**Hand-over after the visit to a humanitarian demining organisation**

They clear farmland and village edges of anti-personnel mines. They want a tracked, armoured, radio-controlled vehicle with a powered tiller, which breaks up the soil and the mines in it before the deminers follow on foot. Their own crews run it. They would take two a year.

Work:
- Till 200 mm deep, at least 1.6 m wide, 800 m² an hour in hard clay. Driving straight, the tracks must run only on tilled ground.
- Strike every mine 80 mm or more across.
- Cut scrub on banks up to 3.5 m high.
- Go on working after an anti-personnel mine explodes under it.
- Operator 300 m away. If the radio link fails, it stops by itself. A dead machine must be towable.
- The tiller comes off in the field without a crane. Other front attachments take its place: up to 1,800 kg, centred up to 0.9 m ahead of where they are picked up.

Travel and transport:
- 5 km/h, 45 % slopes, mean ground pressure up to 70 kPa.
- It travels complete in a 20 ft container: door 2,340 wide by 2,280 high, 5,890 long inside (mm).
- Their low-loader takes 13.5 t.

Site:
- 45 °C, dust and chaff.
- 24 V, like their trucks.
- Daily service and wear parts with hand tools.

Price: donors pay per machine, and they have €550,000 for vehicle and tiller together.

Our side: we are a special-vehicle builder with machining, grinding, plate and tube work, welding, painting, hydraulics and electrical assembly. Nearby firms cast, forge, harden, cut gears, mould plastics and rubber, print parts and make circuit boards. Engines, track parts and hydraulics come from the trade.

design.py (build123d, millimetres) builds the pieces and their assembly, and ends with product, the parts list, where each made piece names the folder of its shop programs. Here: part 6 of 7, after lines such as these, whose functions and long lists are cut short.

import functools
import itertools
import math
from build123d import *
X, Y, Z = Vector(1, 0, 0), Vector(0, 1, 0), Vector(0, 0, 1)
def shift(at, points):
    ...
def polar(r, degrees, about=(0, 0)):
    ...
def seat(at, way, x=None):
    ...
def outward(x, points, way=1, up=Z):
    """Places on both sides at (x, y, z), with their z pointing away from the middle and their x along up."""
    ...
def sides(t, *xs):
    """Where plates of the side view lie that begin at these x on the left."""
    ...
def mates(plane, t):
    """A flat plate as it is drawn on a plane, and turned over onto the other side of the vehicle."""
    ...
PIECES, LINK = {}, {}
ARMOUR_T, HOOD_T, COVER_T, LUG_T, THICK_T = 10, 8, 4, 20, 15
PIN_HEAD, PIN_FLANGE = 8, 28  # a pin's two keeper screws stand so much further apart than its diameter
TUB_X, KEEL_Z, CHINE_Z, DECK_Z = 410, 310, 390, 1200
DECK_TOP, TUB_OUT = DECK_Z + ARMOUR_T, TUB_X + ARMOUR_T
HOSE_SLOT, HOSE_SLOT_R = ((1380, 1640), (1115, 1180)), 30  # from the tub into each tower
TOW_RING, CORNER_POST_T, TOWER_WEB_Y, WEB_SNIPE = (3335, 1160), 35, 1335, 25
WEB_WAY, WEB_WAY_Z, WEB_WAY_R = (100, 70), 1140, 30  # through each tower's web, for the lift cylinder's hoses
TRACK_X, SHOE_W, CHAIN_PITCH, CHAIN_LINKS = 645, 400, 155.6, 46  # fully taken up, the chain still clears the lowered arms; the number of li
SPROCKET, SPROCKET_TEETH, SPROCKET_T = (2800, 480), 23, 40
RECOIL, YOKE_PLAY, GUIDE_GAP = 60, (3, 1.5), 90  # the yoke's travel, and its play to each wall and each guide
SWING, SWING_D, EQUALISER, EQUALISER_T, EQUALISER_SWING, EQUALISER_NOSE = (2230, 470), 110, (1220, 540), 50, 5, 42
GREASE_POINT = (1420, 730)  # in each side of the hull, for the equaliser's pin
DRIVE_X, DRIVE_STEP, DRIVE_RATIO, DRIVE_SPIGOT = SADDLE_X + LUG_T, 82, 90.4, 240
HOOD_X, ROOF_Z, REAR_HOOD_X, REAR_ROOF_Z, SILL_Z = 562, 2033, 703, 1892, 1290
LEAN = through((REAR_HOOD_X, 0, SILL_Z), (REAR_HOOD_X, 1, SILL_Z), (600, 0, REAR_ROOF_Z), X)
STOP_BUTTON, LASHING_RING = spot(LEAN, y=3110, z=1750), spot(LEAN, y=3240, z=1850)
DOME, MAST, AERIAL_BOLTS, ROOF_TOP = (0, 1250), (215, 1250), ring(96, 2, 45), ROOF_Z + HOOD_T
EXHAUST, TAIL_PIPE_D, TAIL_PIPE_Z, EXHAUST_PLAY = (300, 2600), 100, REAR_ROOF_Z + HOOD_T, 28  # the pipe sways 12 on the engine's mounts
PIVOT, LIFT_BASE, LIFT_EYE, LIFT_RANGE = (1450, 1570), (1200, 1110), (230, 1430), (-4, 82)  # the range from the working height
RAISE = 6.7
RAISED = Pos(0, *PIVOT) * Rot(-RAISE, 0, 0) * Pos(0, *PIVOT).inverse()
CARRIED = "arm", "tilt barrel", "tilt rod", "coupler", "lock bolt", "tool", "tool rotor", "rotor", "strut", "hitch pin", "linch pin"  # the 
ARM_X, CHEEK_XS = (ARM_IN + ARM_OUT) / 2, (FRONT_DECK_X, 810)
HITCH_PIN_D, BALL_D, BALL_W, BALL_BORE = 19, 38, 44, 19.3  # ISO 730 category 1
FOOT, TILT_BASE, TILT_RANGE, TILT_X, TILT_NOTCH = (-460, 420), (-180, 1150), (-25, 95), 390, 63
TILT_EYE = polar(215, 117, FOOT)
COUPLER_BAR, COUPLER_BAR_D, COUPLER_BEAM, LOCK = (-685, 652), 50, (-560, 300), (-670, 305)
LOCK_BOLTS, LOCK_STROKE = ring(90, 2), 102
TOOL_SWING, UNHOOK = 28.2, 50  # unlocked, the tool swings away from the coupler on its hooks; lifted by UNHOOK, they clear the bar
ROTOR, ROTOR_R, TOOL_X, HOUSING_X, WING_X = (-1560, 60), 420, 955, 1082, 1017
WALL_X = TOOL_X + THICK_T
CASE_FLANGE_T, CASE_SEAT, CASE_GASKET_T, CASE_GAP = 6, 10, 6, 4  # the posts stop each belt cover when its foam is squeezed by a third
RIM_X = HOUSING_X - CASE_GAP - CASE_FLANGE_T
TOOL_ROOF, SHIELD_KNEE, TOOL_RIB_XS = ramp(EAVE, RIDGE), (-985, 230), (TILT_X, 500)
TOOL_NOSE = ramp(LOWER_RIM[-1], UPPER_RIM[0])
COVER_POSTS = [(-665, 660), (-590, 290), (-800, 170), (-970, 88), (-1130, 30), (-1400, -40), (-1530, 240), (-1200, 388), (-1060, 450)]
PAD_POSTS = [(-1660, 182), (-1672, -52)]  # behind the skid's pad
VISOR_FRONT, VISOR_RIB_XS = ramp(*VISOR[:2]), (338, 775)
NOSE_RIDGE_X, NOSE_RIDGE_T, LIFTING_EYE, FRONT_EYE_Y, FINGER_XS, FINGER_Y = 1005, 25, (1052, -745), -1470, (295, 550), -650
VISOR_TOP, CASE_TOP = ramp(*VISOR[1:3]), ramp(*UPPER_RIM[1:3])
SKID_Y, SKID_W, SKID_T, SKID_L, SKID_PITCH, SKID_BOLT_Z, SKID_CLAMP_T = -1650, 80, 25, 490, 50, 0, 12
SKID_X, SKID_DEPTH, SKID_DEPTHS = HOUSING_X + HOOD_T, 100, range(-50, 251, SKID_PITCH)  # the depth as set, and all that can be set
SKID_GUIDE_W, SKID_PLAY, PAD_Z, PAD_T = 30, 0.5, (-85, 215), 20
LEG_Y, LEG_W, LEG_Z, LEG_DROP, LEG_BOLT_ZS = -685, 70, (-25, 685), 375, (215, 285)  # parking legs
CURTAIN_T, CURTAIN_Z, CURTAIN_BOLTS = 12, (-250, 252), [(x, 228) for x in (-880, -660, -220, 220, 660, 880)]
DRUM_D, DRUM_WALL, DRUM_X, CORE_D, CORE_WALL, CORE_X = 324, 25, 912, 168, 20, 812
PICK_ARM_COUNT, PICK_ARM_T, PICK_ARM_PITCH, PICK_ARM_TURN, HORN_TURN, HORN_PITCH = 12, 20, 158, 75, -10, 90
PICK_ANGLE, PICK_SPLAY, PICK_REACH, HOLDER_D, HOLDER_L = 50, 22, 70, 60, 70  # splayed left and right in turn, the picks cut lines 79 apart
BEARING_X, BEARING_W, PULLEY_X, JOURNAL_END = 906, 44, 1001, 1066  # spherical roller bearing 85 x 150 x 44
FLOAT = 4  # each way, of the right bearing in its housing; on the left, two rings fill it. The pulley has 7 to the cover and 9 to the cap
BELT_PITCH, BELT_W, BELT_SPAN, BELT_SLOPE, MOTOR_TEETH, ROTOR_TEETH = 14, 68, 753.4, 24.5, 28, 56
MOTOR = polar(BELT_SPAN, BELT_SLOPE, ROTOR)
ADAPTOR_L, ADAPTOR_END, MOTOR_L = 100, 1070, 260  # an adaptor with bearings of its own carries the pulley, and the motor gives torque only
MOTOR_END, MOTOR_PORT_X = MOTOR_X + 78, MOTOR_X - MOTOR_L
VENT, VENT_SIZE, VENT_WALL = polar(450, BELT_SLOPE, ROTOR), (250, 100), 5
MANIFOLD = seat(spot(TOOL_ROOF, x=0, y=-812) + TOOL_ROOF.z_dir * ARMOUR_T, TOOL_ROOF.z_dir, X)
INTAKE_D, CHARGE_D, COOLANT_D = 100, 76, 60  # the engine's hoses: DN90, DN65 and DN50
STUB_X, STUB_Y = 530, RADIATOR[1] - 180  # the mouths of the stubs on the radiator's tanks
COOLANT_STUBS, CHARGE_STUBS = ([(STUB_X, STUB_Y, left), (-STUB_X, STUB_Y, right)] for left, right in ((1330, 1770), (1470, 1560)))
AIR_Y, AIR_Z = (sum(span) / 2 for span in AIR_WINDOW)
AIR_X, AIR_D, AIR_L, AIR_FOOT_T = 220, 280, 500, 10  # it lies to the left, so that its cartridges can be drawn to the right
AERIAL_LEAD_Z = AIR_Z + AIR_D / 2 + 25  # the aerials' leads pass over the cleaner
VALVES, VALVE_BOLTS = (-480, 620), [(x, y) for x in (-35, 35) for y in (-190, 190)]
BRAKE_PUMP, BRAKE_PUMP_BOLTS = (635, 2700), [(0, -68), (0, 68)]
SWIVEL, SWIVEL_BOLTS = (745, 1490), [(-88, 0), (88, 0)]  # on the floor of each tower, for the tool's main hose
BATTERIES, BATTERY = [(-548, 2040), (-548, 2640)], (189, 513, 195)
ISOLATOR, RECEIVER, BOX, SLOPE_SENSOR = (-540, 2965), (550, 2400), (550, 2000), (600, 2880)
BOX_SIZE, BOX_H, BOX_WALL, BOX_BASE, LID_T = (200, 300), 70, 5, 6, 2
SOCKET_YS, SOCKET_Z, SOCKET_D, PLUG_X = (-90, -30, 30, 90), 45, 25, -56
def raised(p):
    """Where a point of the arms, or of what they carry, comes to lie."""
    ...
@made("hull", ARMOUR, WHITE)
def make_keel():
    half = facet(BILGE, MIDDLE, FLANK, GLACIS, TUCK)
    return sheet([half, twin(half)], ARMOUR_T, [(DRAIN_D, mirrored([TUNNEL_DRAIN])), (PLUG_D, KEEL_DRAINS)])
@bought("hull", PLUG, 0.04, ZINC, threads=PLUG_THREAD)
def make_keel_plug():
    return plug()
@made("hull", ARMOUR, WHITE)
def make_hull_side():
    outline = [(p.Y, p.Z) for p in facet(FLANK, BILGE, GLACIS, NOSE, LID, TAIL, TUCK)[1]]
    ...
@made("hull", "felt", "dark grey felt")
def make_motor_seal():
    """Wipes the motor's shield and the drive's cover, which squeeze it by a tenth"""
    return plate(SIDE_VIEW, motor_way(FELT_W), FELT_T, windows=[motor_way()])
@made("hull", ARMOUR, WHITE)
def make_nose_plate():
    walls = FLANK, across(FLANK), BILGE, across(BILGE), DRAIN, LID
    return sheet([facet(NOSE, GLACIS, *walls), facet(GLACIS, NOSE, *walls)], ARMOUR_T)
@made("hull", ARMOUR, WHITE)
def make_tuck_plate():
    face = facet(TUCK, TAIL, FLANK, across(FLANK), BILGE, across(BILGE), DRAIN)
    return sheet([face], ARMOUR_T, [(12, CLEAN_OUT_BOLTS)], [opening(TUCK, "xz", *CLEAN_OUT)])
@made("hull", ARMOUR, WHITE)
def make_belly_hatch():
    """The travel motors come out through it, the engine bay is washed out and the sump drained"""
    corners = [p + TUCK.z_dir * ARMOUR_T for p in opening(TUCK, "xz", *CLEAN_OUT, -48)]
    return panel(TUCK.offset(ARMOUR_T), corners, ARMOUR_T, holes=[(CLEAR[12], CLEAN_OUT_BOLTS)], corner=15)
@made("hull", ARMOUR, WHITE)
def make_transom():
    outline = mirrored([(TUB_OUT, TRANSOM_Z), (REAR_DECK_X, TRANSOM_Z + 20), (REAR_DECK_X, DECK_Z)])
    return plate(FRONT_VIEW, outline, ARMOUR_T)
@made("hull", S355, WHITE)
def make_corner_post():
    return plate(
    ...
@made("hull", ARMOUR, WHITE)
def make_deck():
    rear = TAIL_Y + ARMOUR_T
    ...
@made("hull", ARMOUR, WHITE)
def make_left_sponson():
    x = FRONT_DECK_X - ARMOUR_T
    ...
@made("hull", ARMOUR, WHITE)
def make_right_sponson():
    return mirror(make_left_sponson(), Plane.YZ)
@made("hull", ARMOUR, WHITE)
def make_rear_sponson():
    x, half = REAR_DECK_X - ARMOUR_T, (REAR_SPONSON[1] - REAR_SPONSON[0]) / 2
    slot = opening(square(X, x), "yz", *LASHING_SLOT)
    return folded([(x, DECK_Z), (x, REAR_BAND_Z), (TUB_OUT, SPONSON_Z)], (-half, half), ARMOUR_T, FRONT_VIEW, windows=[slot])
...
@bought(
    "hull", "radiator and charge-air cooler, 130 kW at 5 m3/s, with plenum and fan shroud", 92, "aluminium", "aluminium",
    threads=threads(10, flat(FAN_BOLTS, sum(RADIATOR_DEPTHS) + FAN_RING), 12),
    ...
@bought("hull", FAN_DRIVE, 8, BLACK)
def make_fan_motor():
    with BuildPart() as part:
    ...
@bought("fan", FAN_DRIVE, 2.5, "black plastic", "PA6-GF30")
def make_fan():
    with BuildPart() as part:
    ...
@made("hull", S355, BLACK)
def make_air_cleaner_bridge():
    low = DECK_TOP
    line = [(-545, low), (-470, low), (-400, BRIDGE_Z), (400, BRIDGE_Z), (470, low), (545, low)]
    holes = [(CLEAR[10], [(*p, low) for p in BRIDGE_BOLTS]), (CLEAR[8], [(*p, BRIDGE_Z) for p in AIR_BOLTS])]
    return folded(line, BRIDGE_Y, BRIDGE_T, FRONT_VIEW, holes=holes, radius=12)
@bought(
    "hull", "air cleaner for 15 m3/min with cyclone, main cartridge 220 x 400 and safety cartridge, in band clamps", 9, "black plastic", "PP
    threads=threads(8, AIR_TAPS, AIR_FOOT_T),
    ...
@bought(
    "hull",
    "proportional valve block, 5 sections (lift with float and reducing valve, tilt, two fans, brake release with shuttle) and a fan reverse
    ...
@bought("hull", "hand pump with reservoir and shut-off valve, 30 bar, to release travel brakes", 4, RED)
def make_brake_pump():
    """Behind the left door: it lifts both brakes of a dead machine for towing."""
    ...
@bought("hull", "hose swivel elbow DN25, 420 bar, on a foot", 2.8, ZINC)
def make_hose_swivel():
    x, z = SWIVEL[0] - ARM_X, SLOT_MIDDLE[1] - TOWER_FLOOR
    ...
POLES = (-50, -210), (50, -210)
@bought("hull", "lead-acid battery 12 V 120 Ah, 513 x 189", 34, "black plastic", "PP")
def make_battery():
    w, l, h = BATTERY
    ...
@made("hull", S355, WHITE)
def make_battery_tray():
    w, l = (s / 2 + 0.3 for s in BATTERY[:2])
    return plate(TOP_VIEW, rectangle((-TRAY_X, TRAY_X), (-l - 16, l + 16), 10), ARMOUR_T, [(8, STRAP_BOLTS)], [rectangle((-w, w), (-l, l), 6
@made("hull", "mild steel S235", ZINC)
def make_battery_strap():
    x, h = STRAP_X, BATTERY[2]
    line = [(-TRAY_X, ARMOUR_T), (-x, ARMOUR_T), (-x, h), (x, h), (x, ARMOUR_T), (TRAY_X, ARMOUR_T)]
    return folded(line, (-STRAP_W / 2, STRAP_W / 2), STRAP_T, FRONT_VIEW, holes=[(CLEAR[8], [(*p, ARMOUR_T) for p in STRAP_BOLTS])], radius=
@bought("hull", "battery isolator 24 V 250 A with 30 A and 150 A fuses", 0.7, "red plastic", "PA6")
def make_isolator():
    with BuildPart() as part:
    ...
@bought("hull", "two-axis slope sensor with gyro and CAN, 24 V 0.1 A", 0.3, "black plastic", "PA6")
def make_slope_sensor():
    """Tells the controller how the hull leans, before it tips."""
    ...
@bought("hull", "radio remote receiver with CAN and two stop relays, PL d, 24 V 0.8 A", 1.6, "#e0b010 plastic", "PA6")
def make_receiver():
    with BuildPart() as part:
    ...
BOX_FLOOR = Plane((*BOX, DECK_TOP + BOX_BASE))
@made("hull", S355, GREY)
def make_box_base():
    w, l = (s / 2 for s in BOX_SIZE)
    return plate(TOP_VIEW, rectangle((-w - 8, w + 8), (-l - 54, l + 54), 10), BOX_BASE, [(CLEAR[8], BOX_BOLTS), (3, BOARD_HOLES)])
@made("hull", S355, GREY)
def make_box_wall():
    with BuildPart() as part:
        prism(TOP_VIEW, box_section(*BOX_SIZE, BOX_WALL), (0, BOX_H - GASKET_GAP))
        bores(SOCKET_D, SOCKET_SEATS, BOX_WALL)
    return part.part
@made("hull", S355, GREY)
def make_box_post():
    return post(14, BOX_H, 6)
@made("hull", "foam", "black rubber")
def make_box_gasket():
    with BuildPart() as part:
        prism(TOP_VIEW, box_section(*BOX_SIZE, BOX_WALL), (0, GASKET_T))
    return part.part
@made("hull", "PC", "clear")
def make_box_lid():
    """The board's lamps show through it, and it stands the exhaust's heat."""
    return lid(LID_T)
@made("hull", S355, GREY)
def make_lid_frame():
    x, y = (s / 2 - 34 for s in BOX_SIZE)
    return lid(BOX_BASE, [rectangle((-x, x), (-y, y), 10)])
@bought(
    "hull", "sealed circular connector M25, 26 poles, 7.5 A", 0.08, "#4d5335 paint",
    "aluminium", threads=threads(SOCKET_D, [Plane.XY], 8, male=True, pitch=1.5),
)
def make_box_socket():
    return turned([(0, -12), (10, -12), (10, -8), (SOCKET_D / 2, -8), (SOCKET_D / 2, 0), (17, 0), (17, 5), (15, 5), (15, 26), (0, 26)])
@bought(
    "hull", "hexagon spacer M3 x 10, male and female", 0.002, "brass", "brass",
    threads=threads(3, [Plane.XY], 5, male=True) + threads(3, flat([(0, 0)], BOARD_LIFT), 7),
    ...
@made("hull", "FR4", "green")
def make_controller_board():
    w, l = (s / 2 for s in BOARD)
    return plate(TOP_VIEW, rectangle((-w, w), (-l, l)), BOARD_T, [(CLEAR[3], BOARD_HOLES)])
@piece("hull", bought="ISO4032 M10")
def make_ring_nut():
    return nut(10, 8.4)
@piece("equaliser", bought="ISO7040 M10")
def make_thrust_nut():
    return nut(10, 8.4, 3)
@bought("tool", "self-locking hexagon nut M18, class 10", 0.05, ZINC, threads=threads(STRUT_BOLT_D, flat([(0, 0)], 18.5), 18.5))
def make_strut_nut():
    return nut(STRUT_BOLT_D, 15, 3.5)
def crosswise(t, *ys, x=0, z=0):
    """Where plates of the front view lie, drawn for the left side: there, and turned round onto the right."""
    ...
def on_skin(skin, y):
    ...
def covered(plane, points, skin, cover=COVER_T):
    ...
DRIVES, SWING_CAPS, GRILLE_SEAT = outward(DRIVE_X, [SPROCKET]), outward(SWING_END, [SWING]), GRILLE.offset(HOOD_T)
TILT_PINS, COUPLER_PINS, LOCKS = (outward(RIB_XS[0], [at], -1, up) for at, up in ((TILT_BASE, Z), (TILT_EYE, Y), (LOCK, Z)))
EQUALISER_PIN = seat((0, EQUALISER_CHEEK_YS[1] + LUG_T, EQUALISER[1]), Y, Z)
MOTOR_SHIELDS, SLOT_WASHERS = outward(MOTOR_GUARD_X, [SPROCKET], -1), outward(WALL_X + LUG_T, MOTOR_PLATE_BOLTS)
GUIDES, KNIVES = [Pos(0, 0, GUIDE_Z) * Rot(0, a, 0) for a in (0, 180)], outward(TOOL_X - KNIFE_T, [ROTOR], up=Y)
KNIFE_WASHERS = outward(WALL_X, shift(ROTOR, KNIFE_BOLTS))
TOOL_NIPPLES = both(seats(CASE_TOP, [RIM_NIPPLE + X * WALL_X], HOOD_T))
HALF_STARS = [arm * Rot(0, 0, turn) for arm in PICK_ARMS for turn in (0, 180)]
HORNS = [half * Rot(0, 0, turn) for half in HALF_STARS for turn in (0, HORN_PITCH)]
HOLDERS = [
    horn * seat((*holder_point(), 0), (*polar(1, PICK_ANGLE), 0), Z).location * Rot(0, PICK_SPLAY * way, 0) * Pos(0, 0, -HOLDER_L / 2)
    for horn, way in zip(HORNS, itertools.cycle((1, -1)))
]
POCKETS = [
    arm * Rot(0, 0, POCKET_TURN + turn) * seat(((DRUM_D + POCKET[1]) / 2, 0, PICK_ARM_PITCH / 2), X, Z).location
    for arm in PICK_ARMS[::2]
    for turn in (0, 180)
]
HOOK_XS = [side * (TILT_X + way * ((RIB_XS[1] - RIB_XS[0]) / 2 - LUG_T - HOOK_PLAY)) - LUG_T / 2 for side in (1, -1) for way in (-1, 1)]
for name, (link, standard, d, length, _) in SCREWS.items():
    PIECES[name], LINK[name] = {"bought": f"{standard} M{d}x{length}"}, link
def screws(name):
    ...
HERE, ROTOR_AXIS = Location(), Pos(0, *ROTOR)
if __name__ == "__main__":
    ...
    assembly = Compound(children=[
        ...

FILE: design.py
        *[RAISED * (p * make_parking_leg()) for p in sides(LUG_T, TOOL_X - LUG_T)],  # Parking leg
        *[RAISED * (Pos(side * (TOOL_X - LUG_T / 2), LEG_Y, LEG_Z[0] - ARMOUR_T) * make_leg_sole()) for side in (1, -1)],  # Leg sole
        *[RAISED * (p * make_tool_rib()) for p in sides(ARMOUR_T, *(x - ARMOUR_T / 2 for x in TOOL_RIB_XS))],  # Tool rib
        *[RAISED * (p * make_rib_trim()) for x in TOOL_RIB_XS for p in outward(x - ARMOUR_T / 2, [RIB_WAY])],  # Rib trim
        *[RAISED * (p * make_tool_side()) for p in sides(THICK_T, TOOL_X)],  # Tool side
        *[RAISED * (p * make_upper_rim()) for p in sides(RIM_W, WALL_X)],  # Upper rim
        *[RAISED * (p * make_tool_nipple()) for p in TOOL_NIPPLES],  # Tool nipple
        *[RAISED * (p * make_rim_step()) for p in sides(RIM_X - TOOL_X, TOOL_X)],  # Rim step
        *[RAISED * (p * make_lower_rim()) for p in sides(RIM_W, WALL_X)],  # Lower rim
        *[RAISED * (p * make_drain_plug()) for p in covered(CASE_FLOOR, [CASE_DRAIN + X * WALL_X], HOOD_T, 0)],  # Drain plug
        *[RAISED * (p * make_case_flange()) for p in sides(CASE_FLANGE_T, RIM_X)],  # Case flange
        *[RAISED * (p * make_case_gasket()) for p in sides(CASE_GASKET_T, HOUSING_X - CASE_GASKET_T)],  # Case gasket
        *[RAISED * (p * make_vent_gasket()) for p in sides(CASE_GASKET_T, HOUSING_X - CASE_GASKET_T)],  # Vent gasket
        *[RAISED * (p.offset(-THICK_T) * make_nose_bar()) for p in NOSE_BAR_SEATS],  # Nose bar
        *[RAISED * (p * make_nose_cap()) for p in mates(TOOL_NOSE, ARMOUR_T)],  # Nose cap
        *[RAISED * (p * make_slot_filler()) for p in sides(THICK_T, TOOL_X)],  # Slot filler
        *[RAISED * (p * make_nose_cheek()) for p in sides(HOOD_T, HOUSING_X)],  # Nose cheek
        *[RAISED * (p * make_nose_ridge()) for p in sides(NOSE_RIDGE_T, NOSE_RIDGE_X)],  # Nose ridge
        *[RAISED * (Pos(side * (WALL_X + HOUSING_X - CASE_GAP) / 2, *VENT) * Rot(BELT_SLOPE, 0, 0) * make_vent_liner()) for side in (1, -1)],  # Vent liner
        *[RAISED * (p * make_cover_post()) for p in outward(WALL_X, COVER_POSTS + PAD_POSTS)],  # Cover post
        *[RAISED * (p * make_belt_cover()) for p in sides(HOOD_T, HOUSING_X)],  # Belt cover
        *[RAISED * (Pos(x, 0, 0) * make_tool_hook()) for x in HOOK_XS],  # Tool hook
        *[RAISED * (p * make_tool_fork_lug()) for p in fork_lugs(TOOL_FORKS, BALL_W)],  # Tool fork lug
        *[RAISED * (p * on_skin(ROOF_SKIN, LIFTING_EYE[1]) * make_lifting_eye()) for p in sides(THICK_T, LIFTING_EYE[0])],  # Lifting eye
        *[RAISED * (p * on_skin(CASE_TOP.offset(HOOD_T), FRONT_EYE_Y) * make_lifting_eye()) for p in sides(THICK_T, LIFTING_EYE[0])],  # Lifting eye
        *[RAISED * (p * on_skin(ROOF_SKIN, FINGER_Y) * make_coupling_finger()) for p in sides(LUG_T, *FINGER_XS)],  # Coupling finger
        RAISED * make_visor(),  # Visor-1
        *[RAISED * (p * make_visor_strip()) for p in mates(VISOR_TOP.offset(HOOD_T), COVER_T)],  # Visor strip
        RAISED * make_visor_rail(),  # Visor rail-1
        *[RAISED * (p * make_visor_rib()) for p in sides(ARMOUR_T, *(x - ARMOUR_T / 2 for x in VISOR_RIB_XS))],  # Visor rib
        *[RAISED * (p * make_wing()) for p in sides(HOOD_T, WING_X)],  # Wing
        *[RAISED * (p * make_middle_shield_panel()) for p in panel_seats(PANEL_BAYS[0])],  # Middle shield panel
        *[RAISED * (p * make_shield_panel()) for p in panel_seats(PANEL_BAYS[1])],  # Shield panel
        *[RAISED * (p * make_end_shield_panel()) for p in panel_seats(PANEL_BAYS[2])],  # End shield panel
        *[RAISED * (p * make_skid_pad()) for p in sides(PAD_T, SKID_X)],  # Skid pad
        *[RAISED * (p * Pos(0, SKID_Y + way * (PAD_HALF - SKID_GUIDE_W / 2), 0) * make_skid_guide()) for p in sides(LUG_T, SKID_X + PAD_T) for way in (1, -1)],  # Skid guide
        *[RAISED * (p * make_skid()) for p in sides(SKID_T, SKID_X + PAD_T)],  # Skid
        *[RAISED * (p * make_skid_clamp()) for p in sides(SKID_CLAMP_T, SKID_X + PAD_T + SKID_T)],  # Skid clamp
        RAISED * Pos(0, BACK_Y, 0) * make_curtain(),  # Curtain-1
        RAISED * Pos(0, BACK_Y + CURTAIN_T, 0) * make_curtain_strip(),  # Curtain strip-1
        *[RAISED * (p * make_wire_knife()) for p in KNIVES],  # Wire knife
        RAISED * (MANIFOLD * make_manifold()),  # Manifold-1
        *[RAISED * (p * make_bearing_outer_ring()) for p in outward(BEARING_X, [ROTOR])],  # Bearing outer ring
        *[RAISED * (seat((x, *ROTOR), X) * make_locating_ring()) for x in (BEARING_X - FLOAT, BEARING_X + BEARING_W)],  # Locating ring
        *[RAISED * (p * make_bearing_housing()) for p in HOUSING_SEATS],  # Bearing housing
        *[RAISED * (p.offset(HOUSING_FLANGE) * make_bearing_cap()) for p in HOUSING_SEATS],  # Bearing cap
        *[RAISED * (p * make_motor_plate()) for p in sides(LUG_T, WALL_X)],  # Motor plate
        *[RAISED * (p * make_slot_washer()) for p in SLOT_WASHERS + KNIFE_WASHERS],  # Slot washer
        *[RAISED * (p * make_jack_block()) for p in crosswise(THICK_T, JACK_SEATS[0].origin.Y + JACK_GAP, x=WALL_X + LUG_T / 2, z=MOTOR[1])],  # Jack block
        *[RAISED * (p.offset(-ADAPTOR_L) * make_tool_motor()) for p in MOTOR_SEATS],  # Tool motor
        *[RAISED * (p.offset(-ADAPTOR_L) * make_tool_motor_shaft()) for p in MOTOR_SEATS],  # Tool motor shaft
        *[RAISED * (p * make_adaptor_housing()) for p in MOTOR_SEATS],  # Adaptor housing
        *[RAISED * (p * make_adaptor_shaft()) for p in MOTOR_SEATS],  # Adaptor shaft
        *[RAISED * (p * make_adaptor_key()) for p in outward(key_x(ADAPTOR_KEY), [MOTOR])],  # Adaptor key
        *[RAISED * (p * make_motor_key()) for p in outward(key_x(MOTOR_KEY), [MOTOR])],  # Motor key
        *[RAISED * (p * make_motor_pulley()) for p in outward(PULLEY_X, [MOTOR])],  # Motor pulley
        *[RAISED * (p * make_motor_bush()) for p in outward(PULLEY_X, [MOTOR])],  # Motor bush
        *[RAISED * (Pos(side * (PULLEY_X + 3 + BELT_W / 2), *ROTOR) * Rot(BELT_SLOPE, 0, 0) * make_belt()) for side in (1, -1)],  # Belt
        RAISED * ROTOR_AXIS * make_drum(),  # Drum-1
        RAISED * ROTOR_AXIS * make_core_tube(),  # Core tube-1
        *[RAISED * (p * make_rotor_hub()) for p in outward(CORE_X, [ROTOR])],  # Rotor hub
        *[RAISED * (p * make_drum_disc()) for p in outward(DRUM_X, [ROTOR])],  # Drum disc
        *[RAISED * (p * make_cutter_disc()) for p in outward(DRUM_X + LUG_T, [ROTOR])],  # Cutter disc
        *[RAISED * (p * make_journal()) for p in outward(BEARING_X, [ROTOR])],  # Journal
        *[RAISED * (p * Pos(0, 0, -PICK_ARM_T / 2) * make_pick_arm()) for p in HALF_STARS],  # Pick arm
        *[RAISED * (p * Rot(0, 0, HORN_TURN) * Rot(a, 0, 0) * Pos(0, -ARMOUR_T / 2, PICK_ARM_T / 2) * make_pick_gusset()) for p in HORNS for a in (0, 180)],  # Pick gusset
        *[RAISED * (p * make_pick_holder()) for p in HOLDERS],  # Pick holder
        *[RAISED * (p * Pos(0, 0, HOLDER_L) * make_pick()) for p in HOLDERS],  # Pick
        *[RAISED * (p * Pos(0, 0, -1.55) * make_pick_clip()) for p in HOLDERS],  # Pick clip
        *[RAISED * (p * make_weight_pocket()) for p in POCKETS],  # Weight pocket
        *[RAISED * (p * make_bearing_inner_ring()) for p in outward(BEARING_X, [ROTOR])],  # Bearing inner ring
        *[RAISED * (p * make_pulley_spacer()) for p in outward(BEARING_X + BEARING_W, [ROTOR])],  # Pulley spacer
        *[RAISED * (p * make_rotor_key()) for p in outward(key_x(JOURNAL_KEY), [ROTOR])],  # Rotor key
        *[RAISED * (p * make_rotor_pulley()) for p in outward(PULLEY_X, [ROTOR])],  # Rotor pulley
        *[RAISED * (p * make_rotor_bush()) for p in outward(PULLEY_X, [ROTOR])],  # Rotor bush
        *screws("Equaliser keeper screw"),  # Equaliser keeper screw
        *screws("Thrust bolt"),  # Thrust bolt
        *screws("Swing cap screw"),  # Swing cap screw
        *screws("Pivot keeper screw"),  # Pivot keeper screw
        *screws("Tower keeper screw"),  # Tower keeper screw
        *screws("Oil tank screw"),  # Oil tank screw
        *screws("Fuel tank screw"),  # Fuel tank screw
        *screws("Fitting screw"),  # Fitting screw
        *screws("Belly hatch screw"),  # Belly hatch screw
        *screws("Swivel screw"),  # Swivel screw
        *screws("Bearer screw"),  # Bearer screw
        *screws("Mount screw"),  # Mount screw
        *screws("Engine screw"),  # Engine screw
        *screws("Pump drive screw"),  # Pump drive screw
        *screws("Pump screw"),  # Pump screw
        *screws("Bracket screw"),  # Bracket screw
        *screws("Silencer screw"),  # Silencer screw
        *screws("Cooler screw"),  # Cooler screw
        *screws("Fan screw"),  # Fan screw
        *screws("Bridge screw"),  # Bridge screw
        *screws("Air cleaner screw"),  # Air cleaner screw
        *screws("Valve screw"),  # Valve screw
        *screws("Strap screw"),  # Strap screw
        *screws("Deck screw"),  # Deck screw
        *screws("Board screw"),  # Board screw
        *screws("Lid screw"),  # Lid screw
        *screws("Aerial screw"),  # Aerial screw
        *screws("Dome screw"),  # Dome screw
        *screws("Brow screw"),  # Brow screw
        *screws("Grille screw"),  # Grille screw
        *screws("Side hatch screw"),  # Side hatch screw
        *screws("Door screw"),  # Door screw
        *screws("Duct screw"),  # Duct screw
        *screws("Hood screw"),  # Hood screw
        *screws("Roller screw"),  # Roller screw
        *screws("Top roller screw"),  # Top roller screw
        *screws("Tensioner screw"),  # Tensioner screw
        *screws("Frame hatch screw"),  # Frame hatch screw
        *screws("Shield screw"),  # Shield screw
        *screws("Drive screw"),  # Drive screw
        *screws("Travel motor screw"),  # Travel motor screw
        *screws("Sprocket screw"),  # Sprocket screw
        *screws("Arm keeper screw"),  # Arm keeper screw
        *screws("Hatch screw"),  # Hatch screw
        *screws("Knee screw"),  # Knee screw
        *screws("Cheek screw"),  # Cheek screw
        *screws("Flap screw"),  # Flap screw
        *screws("Camera screw"),  # Camera screw
        *screws("Pivot cover screw"),  # Pivot cover screw
        *screws("Snout screw"),  # Snout screw
        *screws("Lift guard screw"),  # Lift guard screw
        *screws("Tilt guard screw"),  # Tilt guard screw
        *screws("Coupler keeper screw"),  # Coupler keeper screw
        *screws("Lock screw"),  # Lock screw
        *screws("Strut bolt"),  # Strut bolt
        *screws("Housing screw"),  # Housing screw
        *screws("Tool motor screw"),  # Tool motor screw
        *screws("Motor plate screw"),  # Motor plate screw
        *screws("Knife screw"),  # Knife screw
        *screws("Jack screw"),  # Jack screw
        *screws("Nose screw"),  # Nose screw
        *screws("Belt cover screw"),  # Belt cover screw
        *screws("Pad screw"),  # Pad screw
        *screws("Leg screw"),  # Leg screw
        *screws("Hose hatch screw"),  # Hose hatch screw
        *screws("Strip screw"),  # Strip screw
        *screws("Roof screw"),  # Roof screw
        *screws("Skid screw"),  # Skid screw
        *screws("Panel screw"),  # Panel screw
        *screws("Curtain screw"),  # Curtain screw
        *screws("Manifold screw"),  # Manifold screw
    ])

    COPIES = {}  # each piece's copies, by name
    for child in assembly.children:
        kind = COPIES.setdefault(child.label, {})
        kind[f"{child.label}-{len(kind) + 1}"] = child

    SHAPES = {  # with the arms at their working height
        copy: RAISED.inverse() * Part(child.wrapped) if LINK[name] in CARRIED else child for name, kind in COPIES.items() for copy, child in kind.items()
    }
    BOXES = {copy: child.bounding_box(optimal=False) for copy, child in SHAPES.items()}
    SIDES = {"left": 1, "right": -1}

    def side_of(copy):
        return 1 if BOXES[copy].center().X > -1 else -1

    def copies(*names, side=None):
        return [copy for name in names for copy in COPIES.get(name, [name]) if side in (None, side_of(copy))]

    def body_of(name, copy):
        if LINK[name] in ("hull", "equaliser", "arm", "coupler", "tool", "rotor"):
            return LINK[name]
        if LINK[name] in ("roller", "top roller", "fan"):
            return copy.lower()
        return f"{'left' if side_of(copy) > 0 else 'right'} {LINK[name]}"

    def place_on(body, p):
        """A point of a body, as the machine stands."""
        return raised(p) if body.removeprefix("left ").removeprefix("right ") in CARRIED else Vector(p)

    def way_on(body, way):
        return place_on(body, way) - place_on(body, (0, 0, 0))

    bodies = {}
    for name, kind in COPIES.items():
        for copy in kind:
            bodies.setdefault(body_of(name, copy), []).append(copy)

    # ------------------------------------------------------------ joins

    def touching(table, how):
        """Joins each copy of a piece to the copies next to it of the pieces listed for it."""
        near = [(a, b) for name, others in table.items() for a in copies(name) for b in copies(*others.split(", "))]
        return [[a, b, how] for a, b in near if all(p < q + 0.6 for p, q in zip((*BOXES[a].min, *BOXES[b].min), (*BOXES[b].max, *BOXES[a].max)))]

    ARM_SIDES, ARM_TOPS, FRAME_SIDES = "Left arm side, Right arm side", "Left arm top, Right arm top", "Outer frame side, Inner frame side"
    SEAMS = {
        "Keel": "Hull side, Nose plate, Tuck plate, Floor frame, Equaliser cheek",
        "Hull side": "Nose plate, Tuck plate, Transom, Floor frame, Equaliser cheek, Front floor, Rear floor, Hitch beam, Oil tank rail, Fuel tank rail, "
        "Engine shelf, Shelf gusset, Swing boss, Left sponson, Right sponson, Rear sponson, Sponson end, Waist plate",
        "Transom": "Tuck plate, Corner post, Hitch beam, Hitch plate, Top hitch plate, Tow lug",
        "Tunnel lid": "Equaliser cheek, Hull side",
        "Deck": "Hull side, Nose plate, Transom, Corner post, Left sponson, Right sponson, Rear sponson, Sponson end, Waist plate, Front coaming, Rear coaming, Inner tower cheek, Battery tray",
        "Waist plate": "Left sponson, Right sponson, Rear sponson, Corner post, Inner tower cheek, Tower back",
        "Sponson end": "Left sponson, Right sponson",
        "Sponson web": "Hull side, Left sponson, Right sponson, Deck",
        "Engine shelf": "Shelf gusset",
        "Inner tower cheek": "Left sponson, Right sponson, Tower back, Tower web",
        "Outer tower cheek": "Tower back, Tower web",
        "Tower back": "Tower web",
        "Hood top": "Left hood side, Right hood side, Hood corner, Dome base, Mast skirt, Hood grip, Duct side",
        "Mast skirt-1": "Mast skirt-2",
        "Duct floor": "Duct side, Hood top",
        "Hood lug": "Left hood side, Right hood side",
        "Hood corner": "Left hood side, Right hood side",
        "Grille comb": "Grille frame, Grille slat",
        "Rear hood top": "Left rear side, Right rear side, Rear hood portal, Roof lug",
        "Rear hood portal": "Left rear side, Right rear side",
        "Radiator baffle": "Rear hood top, Left rear side, Right rear side",
        "Oil tank end": "Oil tank shell, Oil tank lid",
        "Oil tank shell": "Oil tank lid",
        "Fuel tank end": "Fuel tank shell, Fuel tank lid",
        "Fuel tank shell": "Fuel tank lid",
        "Fitting boss": "Oil tank lid, Fuel tank lid",
        "Filter boss": "Oil tank lid",
        "Pump bracket": "Bracket foot",
        "Box base": "Box wall, Box post",
        "Frame floor": f"{FRAME_SIDES}, Frame end, Frame web, Drive plate",
        "Frame roof": f"{FRAME_SIDES}, Frame end",
        "Outer frame side": "Frame end, Frame web, Idler guide, Rock guard, Idler rib, Top roller post, Swing tube",
        "Inner frame side": "Frame web, Drive plate, Saddle, Stirrup, Idler guide, Rock guard, Top roller post, Swing tube",
        "Drive plate": "Frame end, Drive rib, Motor guard",
        "Frame end": "Drive rib",
        "Motor guard": "Motor shield",
        "Rock guard": "Guard ledge, Guard gusset",
        "Slope plate": f"Front plate, Breast plate, Diaphragm, Knee gusset, {ARM_SIDES}, {ARM_TOPS}",
        "Front plate": f"Chin plate, Diaphragm, {ARM_SIDES}, Leg strap, Fork lug",
        "Chin plate": f"Under plate, Diaphragm, {ARM_SIDES}, Inner leg side, Outer leg side, Leg back, Spare fork lug",
        "Outer diaphragm": "Slope plate, Front plate, Chin plate, Under plate, Breast plate",
        "Under plate": f"Breast plate, Diaphragm, {ARM_SIDES}, Inner arm side",
        "Breast plate": "Diaphragm, Knee gusset, Inner arm side, Tilt rib",
        "Left arm side": "Left arm top, Arm belly, Pivot boss, Eye boss, Pivot cover post",
        "Right arm side": "Right arm top, Arm belly, Pivot boss, Eye boss, Pivot cover post",
        "Inner arm side": f"{ARM_TOPS}, Arm belly, Pivot boss, Eye boss",
        "Knee gusset": ARM_TOPS,
        "Camera hood": f"{ARM_TOPS}, Camera cheek",
        "Inner leg side": "Leg strap, Leg back, Foot boss",
        "Outer leg side": "Leg strap, Leg back, Foot boss",
        "Leg strap": "Leg rib",
        "Hatch": "Handle-1, Handle-2",
        "Snout": "Snout flange, Snout nose, Snout ear, Handle-3",
        "Lift guard": "Lift guard lid",
        "Coupler bar": "Coupler rib, Outer coupler rib",
        "Coupler beam": "Coupler rib, Outer coupler rib",
        "Tool roof": "Primary shield, Tool back, Tool rib, Tool side, Tool hook, Tool fork lug, Lifting eye-1, Lifting eye-2, Coupling finger, Visor",
        "Primary shield": "Tool back, Tool rib, Tool side",
        "Tool back": "Tool rib, Tool side, Tool hook, Coupler guide, Guide gusset",
        "Coupler guide": "Guide gusset",
        "Parking leg": "Leg sole",
        "Tool side": "Upper rim, Rim step, Lower rim, Nose bar, Vent liner, Cover post, Jack block",
        "Case flange": "Upper rim, Rim step, Lower rim, Tool roof, Nose bar",
        "Nose cap": "Slot filler, Nose cheek",
        "Upper rim": "Nose ridge, Wing, Lifting eye-3, Lifting eye-4",
        "Visor": "Visor rib, Wing",
        "Visor rail": "Visor rib, Wing",
        "Skid pad": "Belt cover, Skid guide",
        "Drum": "Drum disc, Pick arm, Weight pocket",
        "Drum disc": "Cutter disc",
        "Rotor hub": "Core tube, Journal, Drum disc",
    }
    PRESSED = {
        "Equaliser bush": "Equaliser", "Swing bush": "Swing tube", "Pivot bush": "Pivot boss", "Foot bush": "Foot boss", "Bearing inner ring": "Journal"
    }
    GLUED = {"Box gasket": "Box wall", "Motor seal": "Hull side", "Belt cover": "Case gasket, Vent gasket"}
    joins = touching(SEAMS, "weld") + touching(PRESSED, "press") + touching(GLUED, "glue")
    joins += [[clip, pick, "snap"] for clip, pick in zip(COPIES["Pick clip"], COPIES["Pick"])]
    joins += touching({"Rotor bush": "Journal", "Motor bush": "Adaptor shaft", "Exhaust cowl": "Silencer"}, "clamp")
    ON_HALF_STAR = {"Pick gusset": 4, "Pick holder": 2}
    joins += [[f"Pick arm-{k // count + 1}", copy, "weld"] for name, count in ON_HALF_STAR.items() for k, copy in enumerate(COPIES[name])]

    # ------------------------------------------------------------ mechanism

    def hinge(moves, on, at, axis=X, **more):
        return {"name": moves, "type": "hinge", "on": on, "moves": moves, "at": list(place_on(on, at)), "axis": list(way_on(on, axis)), **more}

    def slide(moves, on, place, **more):
        return hinge(moves, on, place.origin, place.z_dir, type="slide", **more)

    def drive(joint, fixed, moving, rated, peak, speed, brake):
        return {"joint": joint, "by": [fixed, moving], "rated": rated, "peak": peak, "speed": speed, "brake": brake}

    def both_sides(**values):
        return {f"{word} {name.replace('_', ' ')}": value for name, value in values.items() for word in SIDES}

    # While the top links are pinned, they hold the tilt where it is. Unpinned and laid on the visor, they free it; the lock bolts then free the tool
    UNPINNED = both_sides(linch_pin=LINCH_PULL, hitch_pin=HITCH_PULL)
    UNBRACED = UNPINNED | both_sides(strut=STRUT_SWING[1])
    joints = [
        hinge("arm", "hull", (0, *PIVOT), -X, name="lift", range=[end - RAISE for end in LIFT_RANGE]),
        hinge("coupler", "arm", (0, *FOOT), name="tilt", range=TILT_RANGE, after=UNBRACED | {"lift": 30}),
        hinge(
            "tool", "coupler", (0, *COUPLER_BAR), -X, name="unhook", range=(0, TOOL_SWING), lifts_off=True,
            holds_by=["Lock bolt-1", "Tool hook-1"], after=UNBRACED | both_sides(lock_bolt=LOCK_STROKE) | {"lift": 10, "tilt": 20},
        ),
        hinge("rotor", "tool", (0, *ROTOR)),
        hinge("equaliser", "hull", (0, *EQUALISER), Y, range=(-EQUALISER_SWING, EQUALISER_SWING), holds_by="load"),
        *[hinge(f"fan-{k}", "hull", p.origin, p.z_dir) for k, p in enumerate(FAN_SEATS, 1)],
    ]
    # Lift, tilt and rotor each have two cylinders or motors, and the left one is named; a cylinder's brake is its load-holding valve
    drives = [
        # Two bores of 100 at 210 bar on the lever of 515 at the working height; at full height the lever gives 88 kNm, and the load asks 48
        drive("lift", "Lift barrel-1", "Lift rod-1", 150000, 170000, 8, True),
        drive("tilt", "Tilt barrel-1", "Tilt rod-1", 22500, 40000, 15, True),  # two annuli of 90/40 at 210 bar, on a lever of 105 at the least and 190 as drawn
        drive("rotor", "Tool motor-1", "Tool motor shaft-1", 2200, 2500, 3270, False),  # 2 x 125 cc at 350 bar, belts 2:1, 545 rpm
        # 19 cc at 210 bar; the 45 cc pump gives 92 L/min: 39 to the oil cooler's fan (2000 rpm) and 53 to the radiator's (2800 rpm)
        *[drive(f"fan-{k}", f"Fan motor-{k}", f"Fan-{k}", 53, 57, speed, False) for k, speed in ((1, 12000), (2, 16800))],
    ]
    stops = [{"joint": "equaliser", "at": way * EQUALISER_SWING, "between": ["Equaliser-1", "Hull side-1"]} for way in (1, -1)]
    stops.append({"joint": "unhook", "at": 0, "between": ["Tool back-1", "Coupler rib-1"]})
    stops.append({"joint": "unhook", "at": TOOL_SWING, "between": ["Tool roof-1", "Outer coupler rib-1"]})
    loops, couples, followers = [], [], []
    for k, (word, side) in enumerate(SIDES.items(), 1):
        x, frame, sprocket, yoke = side * TRACK_X, f"{word} track frame", f"{word} sprocket", f"{word} idler yoke"
        strut, hitch, linch, bolt = (f"{word} {name}" for name in ("strut", "hitch pin", "linch pin", "lock bolt"))
        top, foot = (fork_pins(forks, 0)[k - 1] for forks in (ARM_FORKS, TOOL_FORKS))
        link, pin_k, linch_k, latch = f"{word.capitalize()} strut-1", f"Hitch pin-{k}", f"Linch pin-{k}", [f"Lock bolt-{k}", f"Lock housing-{k}"]
        wheels = {copy: f"{word} idler" if copy.startswith("Idler") else copy.lower() for copy in copies("Idler", "Roller", "Top roller", side=side)}
        joints += [
            hinge(frame, "hull", (x, *SWING), range=(-3, 3)),
            hinge(sprocket, frame, (x, *SPROCKET)),
            hinge(f"{word} travel rotor", frame, (x, *SPROCKET)),
            slide(yoke, frame, seat((x, *idler_centre()), Y), range=(0, RECOIL), holds_by=[f"Tensioner-{k}", f"Idler yoke-{k}"]),
            *[hinge(body, yoke if "idler" in body else frame, SHAPES[copy].position) for copy, body in wheels.items()],
            hinge(f"{word} lift barrel", "hull", LIFT_SEATS[k - 1].origin),
            slide(f"{word} lift rod", f"{word} lift barrel", LIFT_SEATS[k - 1]),
            hinge(f"{word} tilt barrel", "arm", TILT_SEATS[k - 1].origin),
            slide(f"{word} tilt rod", f"{word} tilt barrel", TILT_SEATS[k - 1]),
            slide(linch, hitch, LINCH_SEATS[k - 1], range=(0, LINCH_PULL), comes_out=True, holds_by=[linch_k, pin_k]),
            slide(hitch, "arm", top, range=(0, HITCH_PULL), comes_out=True, holds_by=[linch_k, f"Fork lug-{k + 1}"], after={linch: LINCH_PULL}),
            hinge(strut, "tool", foot.origin, foot.z_dir * side, range=STRUT_SWING, holds_by=[link, pin_k], after=UNPINNED),
            slide(bolt, "coupler", LOCKS[k - 1], range=(0, LOCK_STROKE), holds_by=latch),
            hinge(f"{word} tool rotor", "tool", (side * PULLEY_X, *MOTOR)),
        ]
        stops += [{"joint": yoke, "at": at, "between": [f"Idler yoke-{k}", f"Tensioner-{k}"]} for at in (0, RECOIL)]
        stops += [{"joint": bolt, "at": at, "between": latch} for at in (0, LOCK_STROKE)]
        stops += [{"joint": strut, "at": at, "between": [link, plate]} for at, plate in zip(STRUT_SWING, ("Front plate-1", "Visor-1"))]
        loops += [
            {"between": [f"{word} lift rod", "arm"], "at": list(raised((side * ARM_X, *LIFT_EYE))), "axis": list(X)},
            {"between": [f"{word} tilt rod", "coupler"], "at": list(raised((side * TILT_X, *TILT_EYE))), "axis": list(X)},
        ]
        couples += [
            {
                "follows": f"{word} travel rotor", "drive": sprocket, "ratio": -DRIVE_RATIO,
                "between": [f"Sun shaft-{k}", f"Drive hub-{k}"], "unit": True,
            },
            {"follows": f"{word} tool rotor", "drive": "rotor", "between": [f"Motor pulley-{k}", f"Rotor pulley-{k}"], "belt": f"Belt-{k}"},
            *[
                {"follows": body, "drive": sprocket, "between": [copy, f"Sprocket-{k}"], "belt": f"Track-{k}"}
                for copy, body in wheels.items() if "top" not in body
            ],
        ]
        # It is the hull's weight that keeps the equaliser's nose down on the saddle
        followers.append({"joint": frame, "between": [f"Saddle-{k}", "Equaliser-1"], "pushed": True})
        drives.append(drive(sprocket, f"Travel motor-{k}", f"Sun shaft-{k}", 21000, 24500, 335, True))  # 45 cc at 420 bar; 6 km/h on 23 cc

    # ------------------------------------------------------------ hoses and cables

    def cable(d, finish, *way):
        """A way of corners, each on the body named before it; the corners are rounded to four diameters."""
        corners, through = [], []
        for item in way:
            if isinstance(item, str):
                body = item
            else:
                corners.append((body, place_on(body, item)))
        legs = [q - p for (_, p), (_, q) in zip(corners, corners[1:])]
        turns = [0, *(math.tan(math.radians(a.get_angle(b) / 2)) for a, b in zip(legs, legs[1:])), 0]
        radii = [min(4 * d, 0.95 * leg.length / (a + b + 1e-6)) for leg, a, b in zip(legs, turns, turns[1:])]
        for k, leg in enumerate(legs):
            for end, sign in ((k, 1), (k + 1, -1)):
                body, p = corners[end]
                back = turns[end] * min(radii[max(end - 1, 0) : end + 1])
                through.append([body, list(p + leg.normalized() * sign * back), list(leg.normalized())])
        return {"d": d, "finish": finish, "through": through}

    def hose(d, *way):
        return cable(d, "black rubber", "hull", *way)

    def lead(d, *way, finish="black plastic"):
        return cable(d, finish, "hull", *way)

    def on_side(side, *points):
        return [p if isinstance(p, str) else (side * p[0], p[1], p[2]) for p in points]

    SLOT_Z = sum(HOSE_SLOT[1]) / 2

    def along_arm(x, lift, port):
        """Along the arm at x, and in through the diaphragms at port."""
        return ["arm", (x, 1230, 1570 + lift), (x, 40, 1600 + lift), (min(x, ARM_X), HOSE_WAY[0] + port[0], HOSE_WAY[1] + port[1])]

    def through_arm(side, y, x, lift, port):
        """From the slot at y up the tower in a bow, which the lift draws out, and along the arm."""
        return on_side(side, (x, y, SLOT_Z), (x, 1710, 1400), (x, 1420, 1450), *along_arm(x, lift, port))

    def to_manifold(side, x, port_x, port, crest):
        """Over a crest in the cross-member, which the tilt draws out, and down the snout."""
        v, z = HOSE_WAY[0] + port[0], HOSE_WAY[1] + port[1]
        ends = [MANIFOLD.from_local_coords((side * port_x, y, 40)) for y in (190, 45)]
        return [*on_side(side, (440, v, z), crest, (x, crest[1] - 10, 1060), (x, -608, 1040)), "tool", *ends]

    def valve_port(column, row):
        return VALVES[0] + 30 * column, VALVES[1] + 165, DECK_TOP + 35 + 26 * row

    def to_slot(side, column, row, y):
        """From the back of the valve block, past the cooler, and across to a slot."""
        x, _, z = start = valve_port(column, row)
        if side < 0:
            return [start, (x, 1130 + 30 * row, z), (-250 + 25 * column, y - 130, z - 30), (-250 + 25 * column, y, SLOT_Z)]
        return [start, (x, 1130 - 30 * column, z), (-120, y, z), (200, y, z), (320, y, SLOT_Z)]

    def travel_port(side, u, v, lift):
        return DRIVES[side < 0].from_local_coords(MOTOR_BODY.from_local_coords((u * side, v, MOTOR_BODY_L + lift)))

    def link_pumps(d, x, z, *ys):
        """Hoses from pump to pump, along the side of their swash housings."""
        return [hose(d, (x, a, z), (x + math.copysign(5 * d, x), a, z), (x + math.copysign(5 * d, x), b, z), (x, b, z)) for a, b in ys]

    # Suction: 183 L/min in DN63 and 75 in DN38, 1.1 m/s. Return: the valve block's 183 (220 while the arms lower) in DN38, 3.2 m/s, to the filter.
    # The case drains (75 L/min) go in DN32 through the cooler to a pipe of their own, never through the filter: 1.5 bar at the most.
    (service, y), (charge, v) = OIL_SUCTIONS
    hoses = [
        hose(76, (service, y + 44, 1126), (service, y + 102, 1126), (24, 542, 1094), (24, 600, 1094)),
        hose(50, (charge, v + 44, 1130), (charge, 470, 1130), (-160, 640, 985), (-160, 1380, 985)),
        *link_pumps(12, -62, 1165, (1400, 1230), (1110, 970)),  # charge pressure
        *link_pumps(16, 62, 985, (1380, 1230), (1110, 970)),  # case drains
        hose(42, (0, 1470, 1195), (0, 1470, 1400), (390, 1190, 1400), (390, 965, 1720), (220, 965, 1720)),
        hose(42, (220, 965, 1340), (370, 965, 1340), (370, 720, 1340), (OIL_DRAIN[0], 500, 1125), (OIL_DRAIN[0], OIL_DRAIN[1] + 28, 1125)),
        *[hose(26, (-62, v, 1080), (-170, v, 1080), (-170, v, 1250), (-430, v, 1250)) for v in (660, 710)],  # service pump to valve block
        hose(50, (-430, 590, 1250), (OIL_FILTER[0], 590, 1250), (OIL_FILTER[0], OIL_FILTER[1] + 72, 1250)),
        hose(  # the tool's case drain
            22, (135, 1545, 1115), (260, 1545, SLOT_Z),
            *through_arm(1, 1545, 708, -30, (-10, -50)),
            *to_manifold(1, 67, 40, (-10, -50), (20, -330, 1290)),
        ),
        hose(  # the hand pump's, to the shuttle in the valve block
            12, (BRAKE_PUMP[0] - 40, BRAKE_PUMP[1], 1245), (395, BRAKE_PUMP[1], 1245), (395, 2560, 1185),
            (395, 888, 1185), (200, 888, 1245), (valve_port(1, 0)[0], 888, 1245), valve_port(1, 0),
        ),
        hose(12, (FUEL_SENDER[0] + 30, FUEL_SENDER[1], 955), (345, 640, 955), (345, 1700, 1000), (340, 2180, 1040), (290, 2180, 1040)),  # fuel
        hose(10, (155, 1780, 1200), (240, 1780, 1200), (368, 1600, 1000), (368, 1000, 975), (FUEL_FILLER[0] + 24, FUEL_FILLER[1] + 32, 975)),
        hose(COOLANT_D, (65, 2712, 1330), (STUB_X, 2712, 1330), COOLANT_STUBS[0]),
        hose(COOLANT_D, (-50, 2590, 1610), (-50, 2590, 1820), (-STUB_X, 2760, 1770), COOLANT_STUBS[1]),
        hose(INTAKE_D, (AIR_X, *polar(AIR_D / 2, -35, (AIR_Y, AIR_Z))), (246, 1795, 1528), (246, 1950, 1528)),
        hose(CHARGE_D, (310, 1985, 1470), (STUB_X, 2120, 1470), CHARGE_STUBS[0]),
        hose(CHARGE_D, CHARGE_STUBS[1], (-STUB_X, 2600, 1560), (-210, 2400, 1450)),
        cable(TAIL_PIPE_D, "stainless steel", "hull", (260, 2130, 1590), (290, 2130, 1660)),  # exhaust
    ]
    for k, dx in enumerate((0, 24)):
        hoses += [
            hose(22, (-510 + dx, 690, 1340), (-510 + dx, 690, 1568 + dx), (-510 + dx, 1210, 1568 + dx), (-146, 1210, 1568 + dx)),  # fans
            hose(22, (-510 + dx, 620, 1340), (-510 + dx, 620, 1650), (-490 + dx, 1650, 1650), (-350 + dx, 2770 - dx, 1650), (-46, 2770 - dx, 1540)),
        ]
    for word, side in SIDES.items():
        k, frame = side < 0, f"{word} track frame"
        x, y = SWIVEL
        bow = (x, y + 30, SLOT_Z), (x, 1686, SLOT_Z), (x, 1686, 1470), (x, 1380, 1470)
        housing, nipple_foot = HOUSING_SEATS[k], TOOL_NIPPLES[k]
        hoses += [  # tool pump to tool: compact spiral hose DN25, 350 bar, for bends of R150; the two cross in the cross-member
            hose(38, *on_side(side, (135, y, 1090), (200, y, 1090), (330, y, SLOT_Z), (x - 45, y, SLOT_Z))),
            hose(
                38, *on_side(side, *bow, *along_arm(x, 0, (-35, 5))),
                *to_manifold(side, -104, -90, (-35, 5), (-104, -225 + 25 * side, 1480)),
            ),
            cable(  # grease for the labyrinth
                6, "black rubber", "tool", *(housing.from_local_coords(GREASE_PORT.offset(out).origin) for out in (0, 45)),
                *(nipple_foot.offset(-depth).origin for depth in (60, 5.5)),
            ),
        ]
        for n, way in enumerate((1, -1)):
            lift_port, tilt_port = (LIFT_SEATS[k].from_local_coords((22 * way * side, 53, z)) for z in (-60, 47)), (
                TILT_SEATS[k].from_local_coords((13 * way * side, y, 100))
                for y in (150, 49)
            )
            port = (18, 40) if n else (-2, 62)
            y, x = (1110 if side > 0 else 860) + 90 * (1 - n), 200 + 45 * n
            hoses += [
                hose(
                    18, *to_slot(side, n - 1, 2 * (side > 0), 1400 + 22 * n),
                    (side * (ARM_X + 22 * way), 1400 + 22 * n, SLOT_Z), f"{word} lift barrel",
                    *lift_port,
                ),
                hose(
                    18, *to_slot(side, n - 1, 1 + 2 * (side > 0), 1590 + 22 * n),
                    *through_arm(side, 1590 + 22 * n, 640 + 22 * n, 20, port),
                    (side * (TILT_X + 13 * way), HOSE_WAY[0] + port[0], HOSE_WAY[1] + port[1]),
                    f"{word} tilt barrel", *tilt_port,
                ),
                hose(
                    28,
                    *on_side(side, (115, y, 1040), (x + 50, y, 1040), (x + 50, 1330, 960), (x, 1620, 700), (x, 2600, 700)),
                    frame, *(travel_port(side, -24 * way, 0, lift) for lift in (170, 0)),
                ),
                cable(
                    28, "black rubber", "tool", *(MANIFOLD.from_local_coords((side * u, 14 * way, -34)) for u in (118, 215)),
                    *on_side(side, (290, MOTOR[0] + 35 * way, 400), (MOTOR_PORT_X, MOTOR[0] + 35 * way, 400)),
                ),
            ]
        release = on_side(side, (165, 1300, 930), (165, 1620, 690), (165, 2620, 690))
        start = [(-430, 760 + 8 * side, 1235), (-340, 760 + 8 * side, 1235), (-340 + 15 * side, 1100, 1130), (-300, 1250, 935)]
        hoses.append(hose(12, *start, *release, frame, *(travel_port(side, 0, -40, lift) for lift in (120, 0))))  # brake release
        y = 1170 if side > 0 else 950
        drain = on_side(side, (90, y, 1008), (90, y, 945), *[(90, 1200, 945)][: side < 0], (100, 1290, 790), (125, 1620, 675), (125, 2620, 675))
        motor_drain = [
            *(MANIFOLD.from_local_coords((side * u, 0, v)) for u, v in ((95, -50), (95, -110))),
            *on_side(side, (290, MOTOR[0] - 10, 440), (MOTOR_PORT_X - 50, MOTOR[0] - 10, 440), (MOTOR_PORT_X, MOTOR[0], 420)),
        ]
        hoses += [
            hose(16, *drain, frame, *(travel_port(side, -36, -38, lift) for lift in (110, 0))),  # case drains of the motors
            cable(16, "black rubber", "tool", *motor_drain),
            hose(  # grease
                10, EQUALISER_PIN.offset(PIN_HEAD - 6).origin,
                *on_side(side, (0, 1340, EQUALISER[1]), (330, *GREASE_POINT), (TUB_OUT - 5.5, *GREASE_POINT)),
            ),
        ]

    # Rails. 24 V: two batteries of 120 Ah and the 100 A alternator, through the isolator; its 150 A fuse guards the alternator's lead,
    # its 30 A fuse the box and the ECU (socket 3, three poles each way). On the board a 15 A fuse feeds the coils through two 16 A relays,
    # and a 3 A fuse the logic, the receiver and the slope sensor. Minus is on the engine, and by a strap on the hull.
    # 5 V, twice, from two 60 V converters. One feeds the processor and CAN, and never leaves the board. The other feeds three lines, each behind a 0.5 A fuse
    # that resets itself: the hull's sensors, those on the arms and the tool, and the satellite aerial. A cut wire costs only the sensors of its line.
    # Socket 1: seventeen coils of 0.8 A, each from a high-side switch with its own 2 A fuse, which holds 1.4 A at 60 C:
    # a chafed wire shorts to the hull and moves nothing. They are two for each of three pumps, for lift and for tilt, two fans, their reverser,
    # the brakes (sprung, and lifted by oil), the float, and a bypass on each lift cylinder. Tilling has nine on, and eleven with tilt and reversed fans:
    # 8.8 A at 24 V, 10.3 A at 28 V. Eight shunts read one coil each at a time (0.09 W); the reverser and the bypasses return straight to minus.
    # In float the reducing valve carries all of the tool but 3 kN a skid, so that the skids follow the ground without cutting in.
    # Socket 2: oil level and heat, fuel, both tracks' and both tool motors' speed, lift stroke and pressure, tilt stroke, and tool pressure.
    # If the rotor slows, or the two motors differ, the controller stops the tracks. Socket 3: supply, and CAN to the engine's ECU.
    # Socket 4: the satellite aerial; the slope sensor's supply and CAN; the receiver's supply, CAN and two stop channels, which run through both stop buttons and hold the board's two relays.
    # The processor can drop each relay too, and reads the rail behind each. Either, when it drops, takes the supply off all coils:
    # the pumps go to neutral, the brakes close, and the receiver tells the ECU to stop the engine.
    def socket(k, dy=0, dz=0):
        """The first two corners of a lead that leaves a socket of the box."""
        return [
            (BOX[0] - BOX_SIZE[0] / 2 - out, BOX[1] + SOCKET_YS[k - 1] + dy, BOX_FLOOR.origin.Z + SOCKET_Z + dz)
            for out in (26, 90 + 2 * dy + 2 * dz)
        ]

    def pole(battery, k, lift=0):
        return (*shift(BATTERIES[battery], POLES)[k], DECK_TOP + BATTERY[2] + 22 + lift)

    buttons = [p.offset(-45).origin for p in covered(LEAN, [STOP_BUTTON], HOOD_T, 0)]
    leads = [
        lead(14, pole(0, 0), pole(0, 0, 60), pole(1, 1, 90), pole(1, 1), finish="red plastic"),
        lead(14, pole(1, 0), pole(1, 0, 60), (-598, 2965, 1480), (-640, 2965, 1245), (-572, 2965, 1245), finish="red plastic"),
        lead(14, (-508, 2965, 1245), (-396, 2965, 1245), (-396, 2700, 1150), (-330, 2140, 1160), (-285, 2140, 1118), finish="red plastic"),  # starter
        lead(10, (-508, 2950, 1228), (-420, 2950, 1228), (-350, 2600, 1280), (-290, 2600, 1280), finish="red plastic"),  # alternator
        lead(14, pole(0, 1), pole(0, 1, 60), (-380, 1830, 1480), (-300, 1830, 1090), (-200, 1830, 1090)),  # earth, to the engine's block
        lead(10, (-200, 1930, 950), (-290, 1930, 950), (-330, 1985, 1010), (-TUB_X, 1985, 1010)),  # earth strap, past the rubber mounts
        lead(  # two cores of 4 mm2
            10, (-508, 2980, 1228), (-330, 2980, 1228), (-290, 2890, 1225), (-250, 2860, 1150),
            (330, 2850, 1150), (350, 2200, 1255), *socket(3, 5)[::-1],
        ),
        lead(8, *socket(3, -5), (330, 1790, 1340), (230, 1720, 1350), (-260, 1720, 1350), (-260, 2050, 1300), (-190, 2050, 1300)),  # ECU
        lead(14, *socket(1), (340, 1680, 1300), (0, 1540, 1330), (0, 1540, 1195)),  # pumps and valves, one loom from plug to plug
        lead(12, (0, 1360, 1195), (0, 1360, 1240), (0, 1240, 1240), (0, 1240, 1195)),
        lead(10, (62, 1120, 1170), (110, 1120, 1170), (110, 990, 1170), (62, 990, 1170)),
        lead(10, (-62, 860, 1170), (-200, 860, 1170), (-300, 745, 1275), (-430, 745, 1275)),
        lead(7, *socket(2, -7), (385, 1720, 1080), (385, 1300, 1080), (380, 440, 1185), (OIL_FILLER[0] + 38, OIL_FILLER[1], 1185)),  # tank sensors
        lead(
            7, (OIL_FILLER[0], OIL_FILLER[1] + 38, 1120), (OIL_FILLER[0], 500, 1120), (120, 520, 1010),
            (FUEL_SENDER[0], FUEL_SENDER[1], 1010), (*FUEL_SENDER, FUEL_LID + PORT_T + 36),
        ),
        lead(  # speed pickups
            7, *socket(2, 7), (330, 2400, 1230), (330, 2700, 760), "left track frame", *(travel_port(1, 0, 42, lift) for lift in (70, 0))
        ),
        lead(
            7, *socket(2, 7, -7), (315, 2400, 1230), (300, 2760, 780), (-250, 2800, 720),
            "right track frame", *(travel_port(-1, 0, 42, lift) for lift in (70, 0)),
        ),
        lead(
            7, *socket(2, -7, -7), (360, 1700, 1215), (330, 1448, 1210), (350, 1448, SLOT_Z),
            (ARM_X, 1448, WEB_WAY_Z), (ARM_X, TOWER_WEB_Y - 10, WEB_WAY_Z - 15),
            "left lift barrel", *(LIFT_SEATS[0].from_local_coords((0, 53, z)) for z in (-60, 43)),
        ),
        *[  # float bypass
            lead(
                7, *socket(1, 7 * side, -10), (340, 1660, 1300 - 15 * side), *[(-300, 1640, 1315)][: side < 0],
                *on_side(side, (318, 1445, 1215), (340, 1445, SLOT_Z - 15), (ARM_X - 38, 1445, SLOT_Z - 15)),
                (side * (ARM_X - 38), TOWER_WEB_Y - 10, SLOT_Z - 15),
                f"{word} lift barrel", *(LIFT_SEATS[side < 0].from_local_coords((-45 * side, v, z)) for v, z in ((38, -70), (20, -37))),
            )
            for word, side in SIDES.items()
        ],
        lead(7, *socket(2, 0, 10), (300, 1660, 1260), (200, 1440, 1220), (200, 1440, 1110), (135, 1440, 1110)),  # tool pressure
        lead(  # to the tool's plug, and from there to both motors' pickups
            10, *socket(2, 7, 8), (310, 1672, 1365), (-270, 1672, 1365), (-330, 1545, SLOT_Z),
            *through_arm(-1, 1545, 708, -30, (-10, -50)), *to_manifold(-1, 67, 40, (-10, -50), (20, -330, 1290)),
        ),
        *[
            cable(
                6, "black plastic", "tool", *(MANIFOLD.from_local_coords((side * 60, 0, v)) for v in (-50, -130)),
                *on_side(side, (270, MOTOR[0], 355), (MOTOR_PORT_X, MOTOR[0], 355)),
            )
            for side in (1, -1)
        ],
        lead(  # tilt stroke
            7, *socket(2, -7, 8), (310, 1684, 1380), (-290, 1684, 1380), (-330, 1628, SLOT_Z), *through_arm(-1, 1628, 622, 20, (40, 10)),
            (-TILT_X, HOSE_WAY[0] + 40, HOSE_WAY[1] + 10), "right tilt barrel", *(TILT_SEATS[1].from_local_coords((0, v, 75)) for v in (120, 51)),
        ),
        lead(9, *socket(4, 5), (390, 2350, 1250), (RECEIVER[0] - 62, 2350, 1250)),
        lead(7, *socket(4, 0, 10), (430, 2500, 1290), (577, 2600, 1228), (577, SLOPE_SENSOR[1] - 30, 1228)),  # slope sensor, past the brake pump
        lead(6, *socket(4, -5), (380, 1800, 1600), (380, 1700, 1840), (DOME[0], 1590, 1935), (DOME[0], AIR_Y, AERIAL_LEAD_Z), (*DOME, AERIAL_LEAD_Z), (*DOME, ROOF_Z - 30)),
        lead(
            6, (RECEIVER[0], 2330, 1280), (RECEIVER[0], 2330, 1380), (RECEIVER[0], 2000, 1380), (440, 1800, 1620),
            (MAST[0], 1600, 1930), (MAST[0], AIR_Y, AERIAL_LEAD_Z), (*MAST, AERIAL_LEAD_Z), (*MAST, ROOF_Z - 30),
        ),
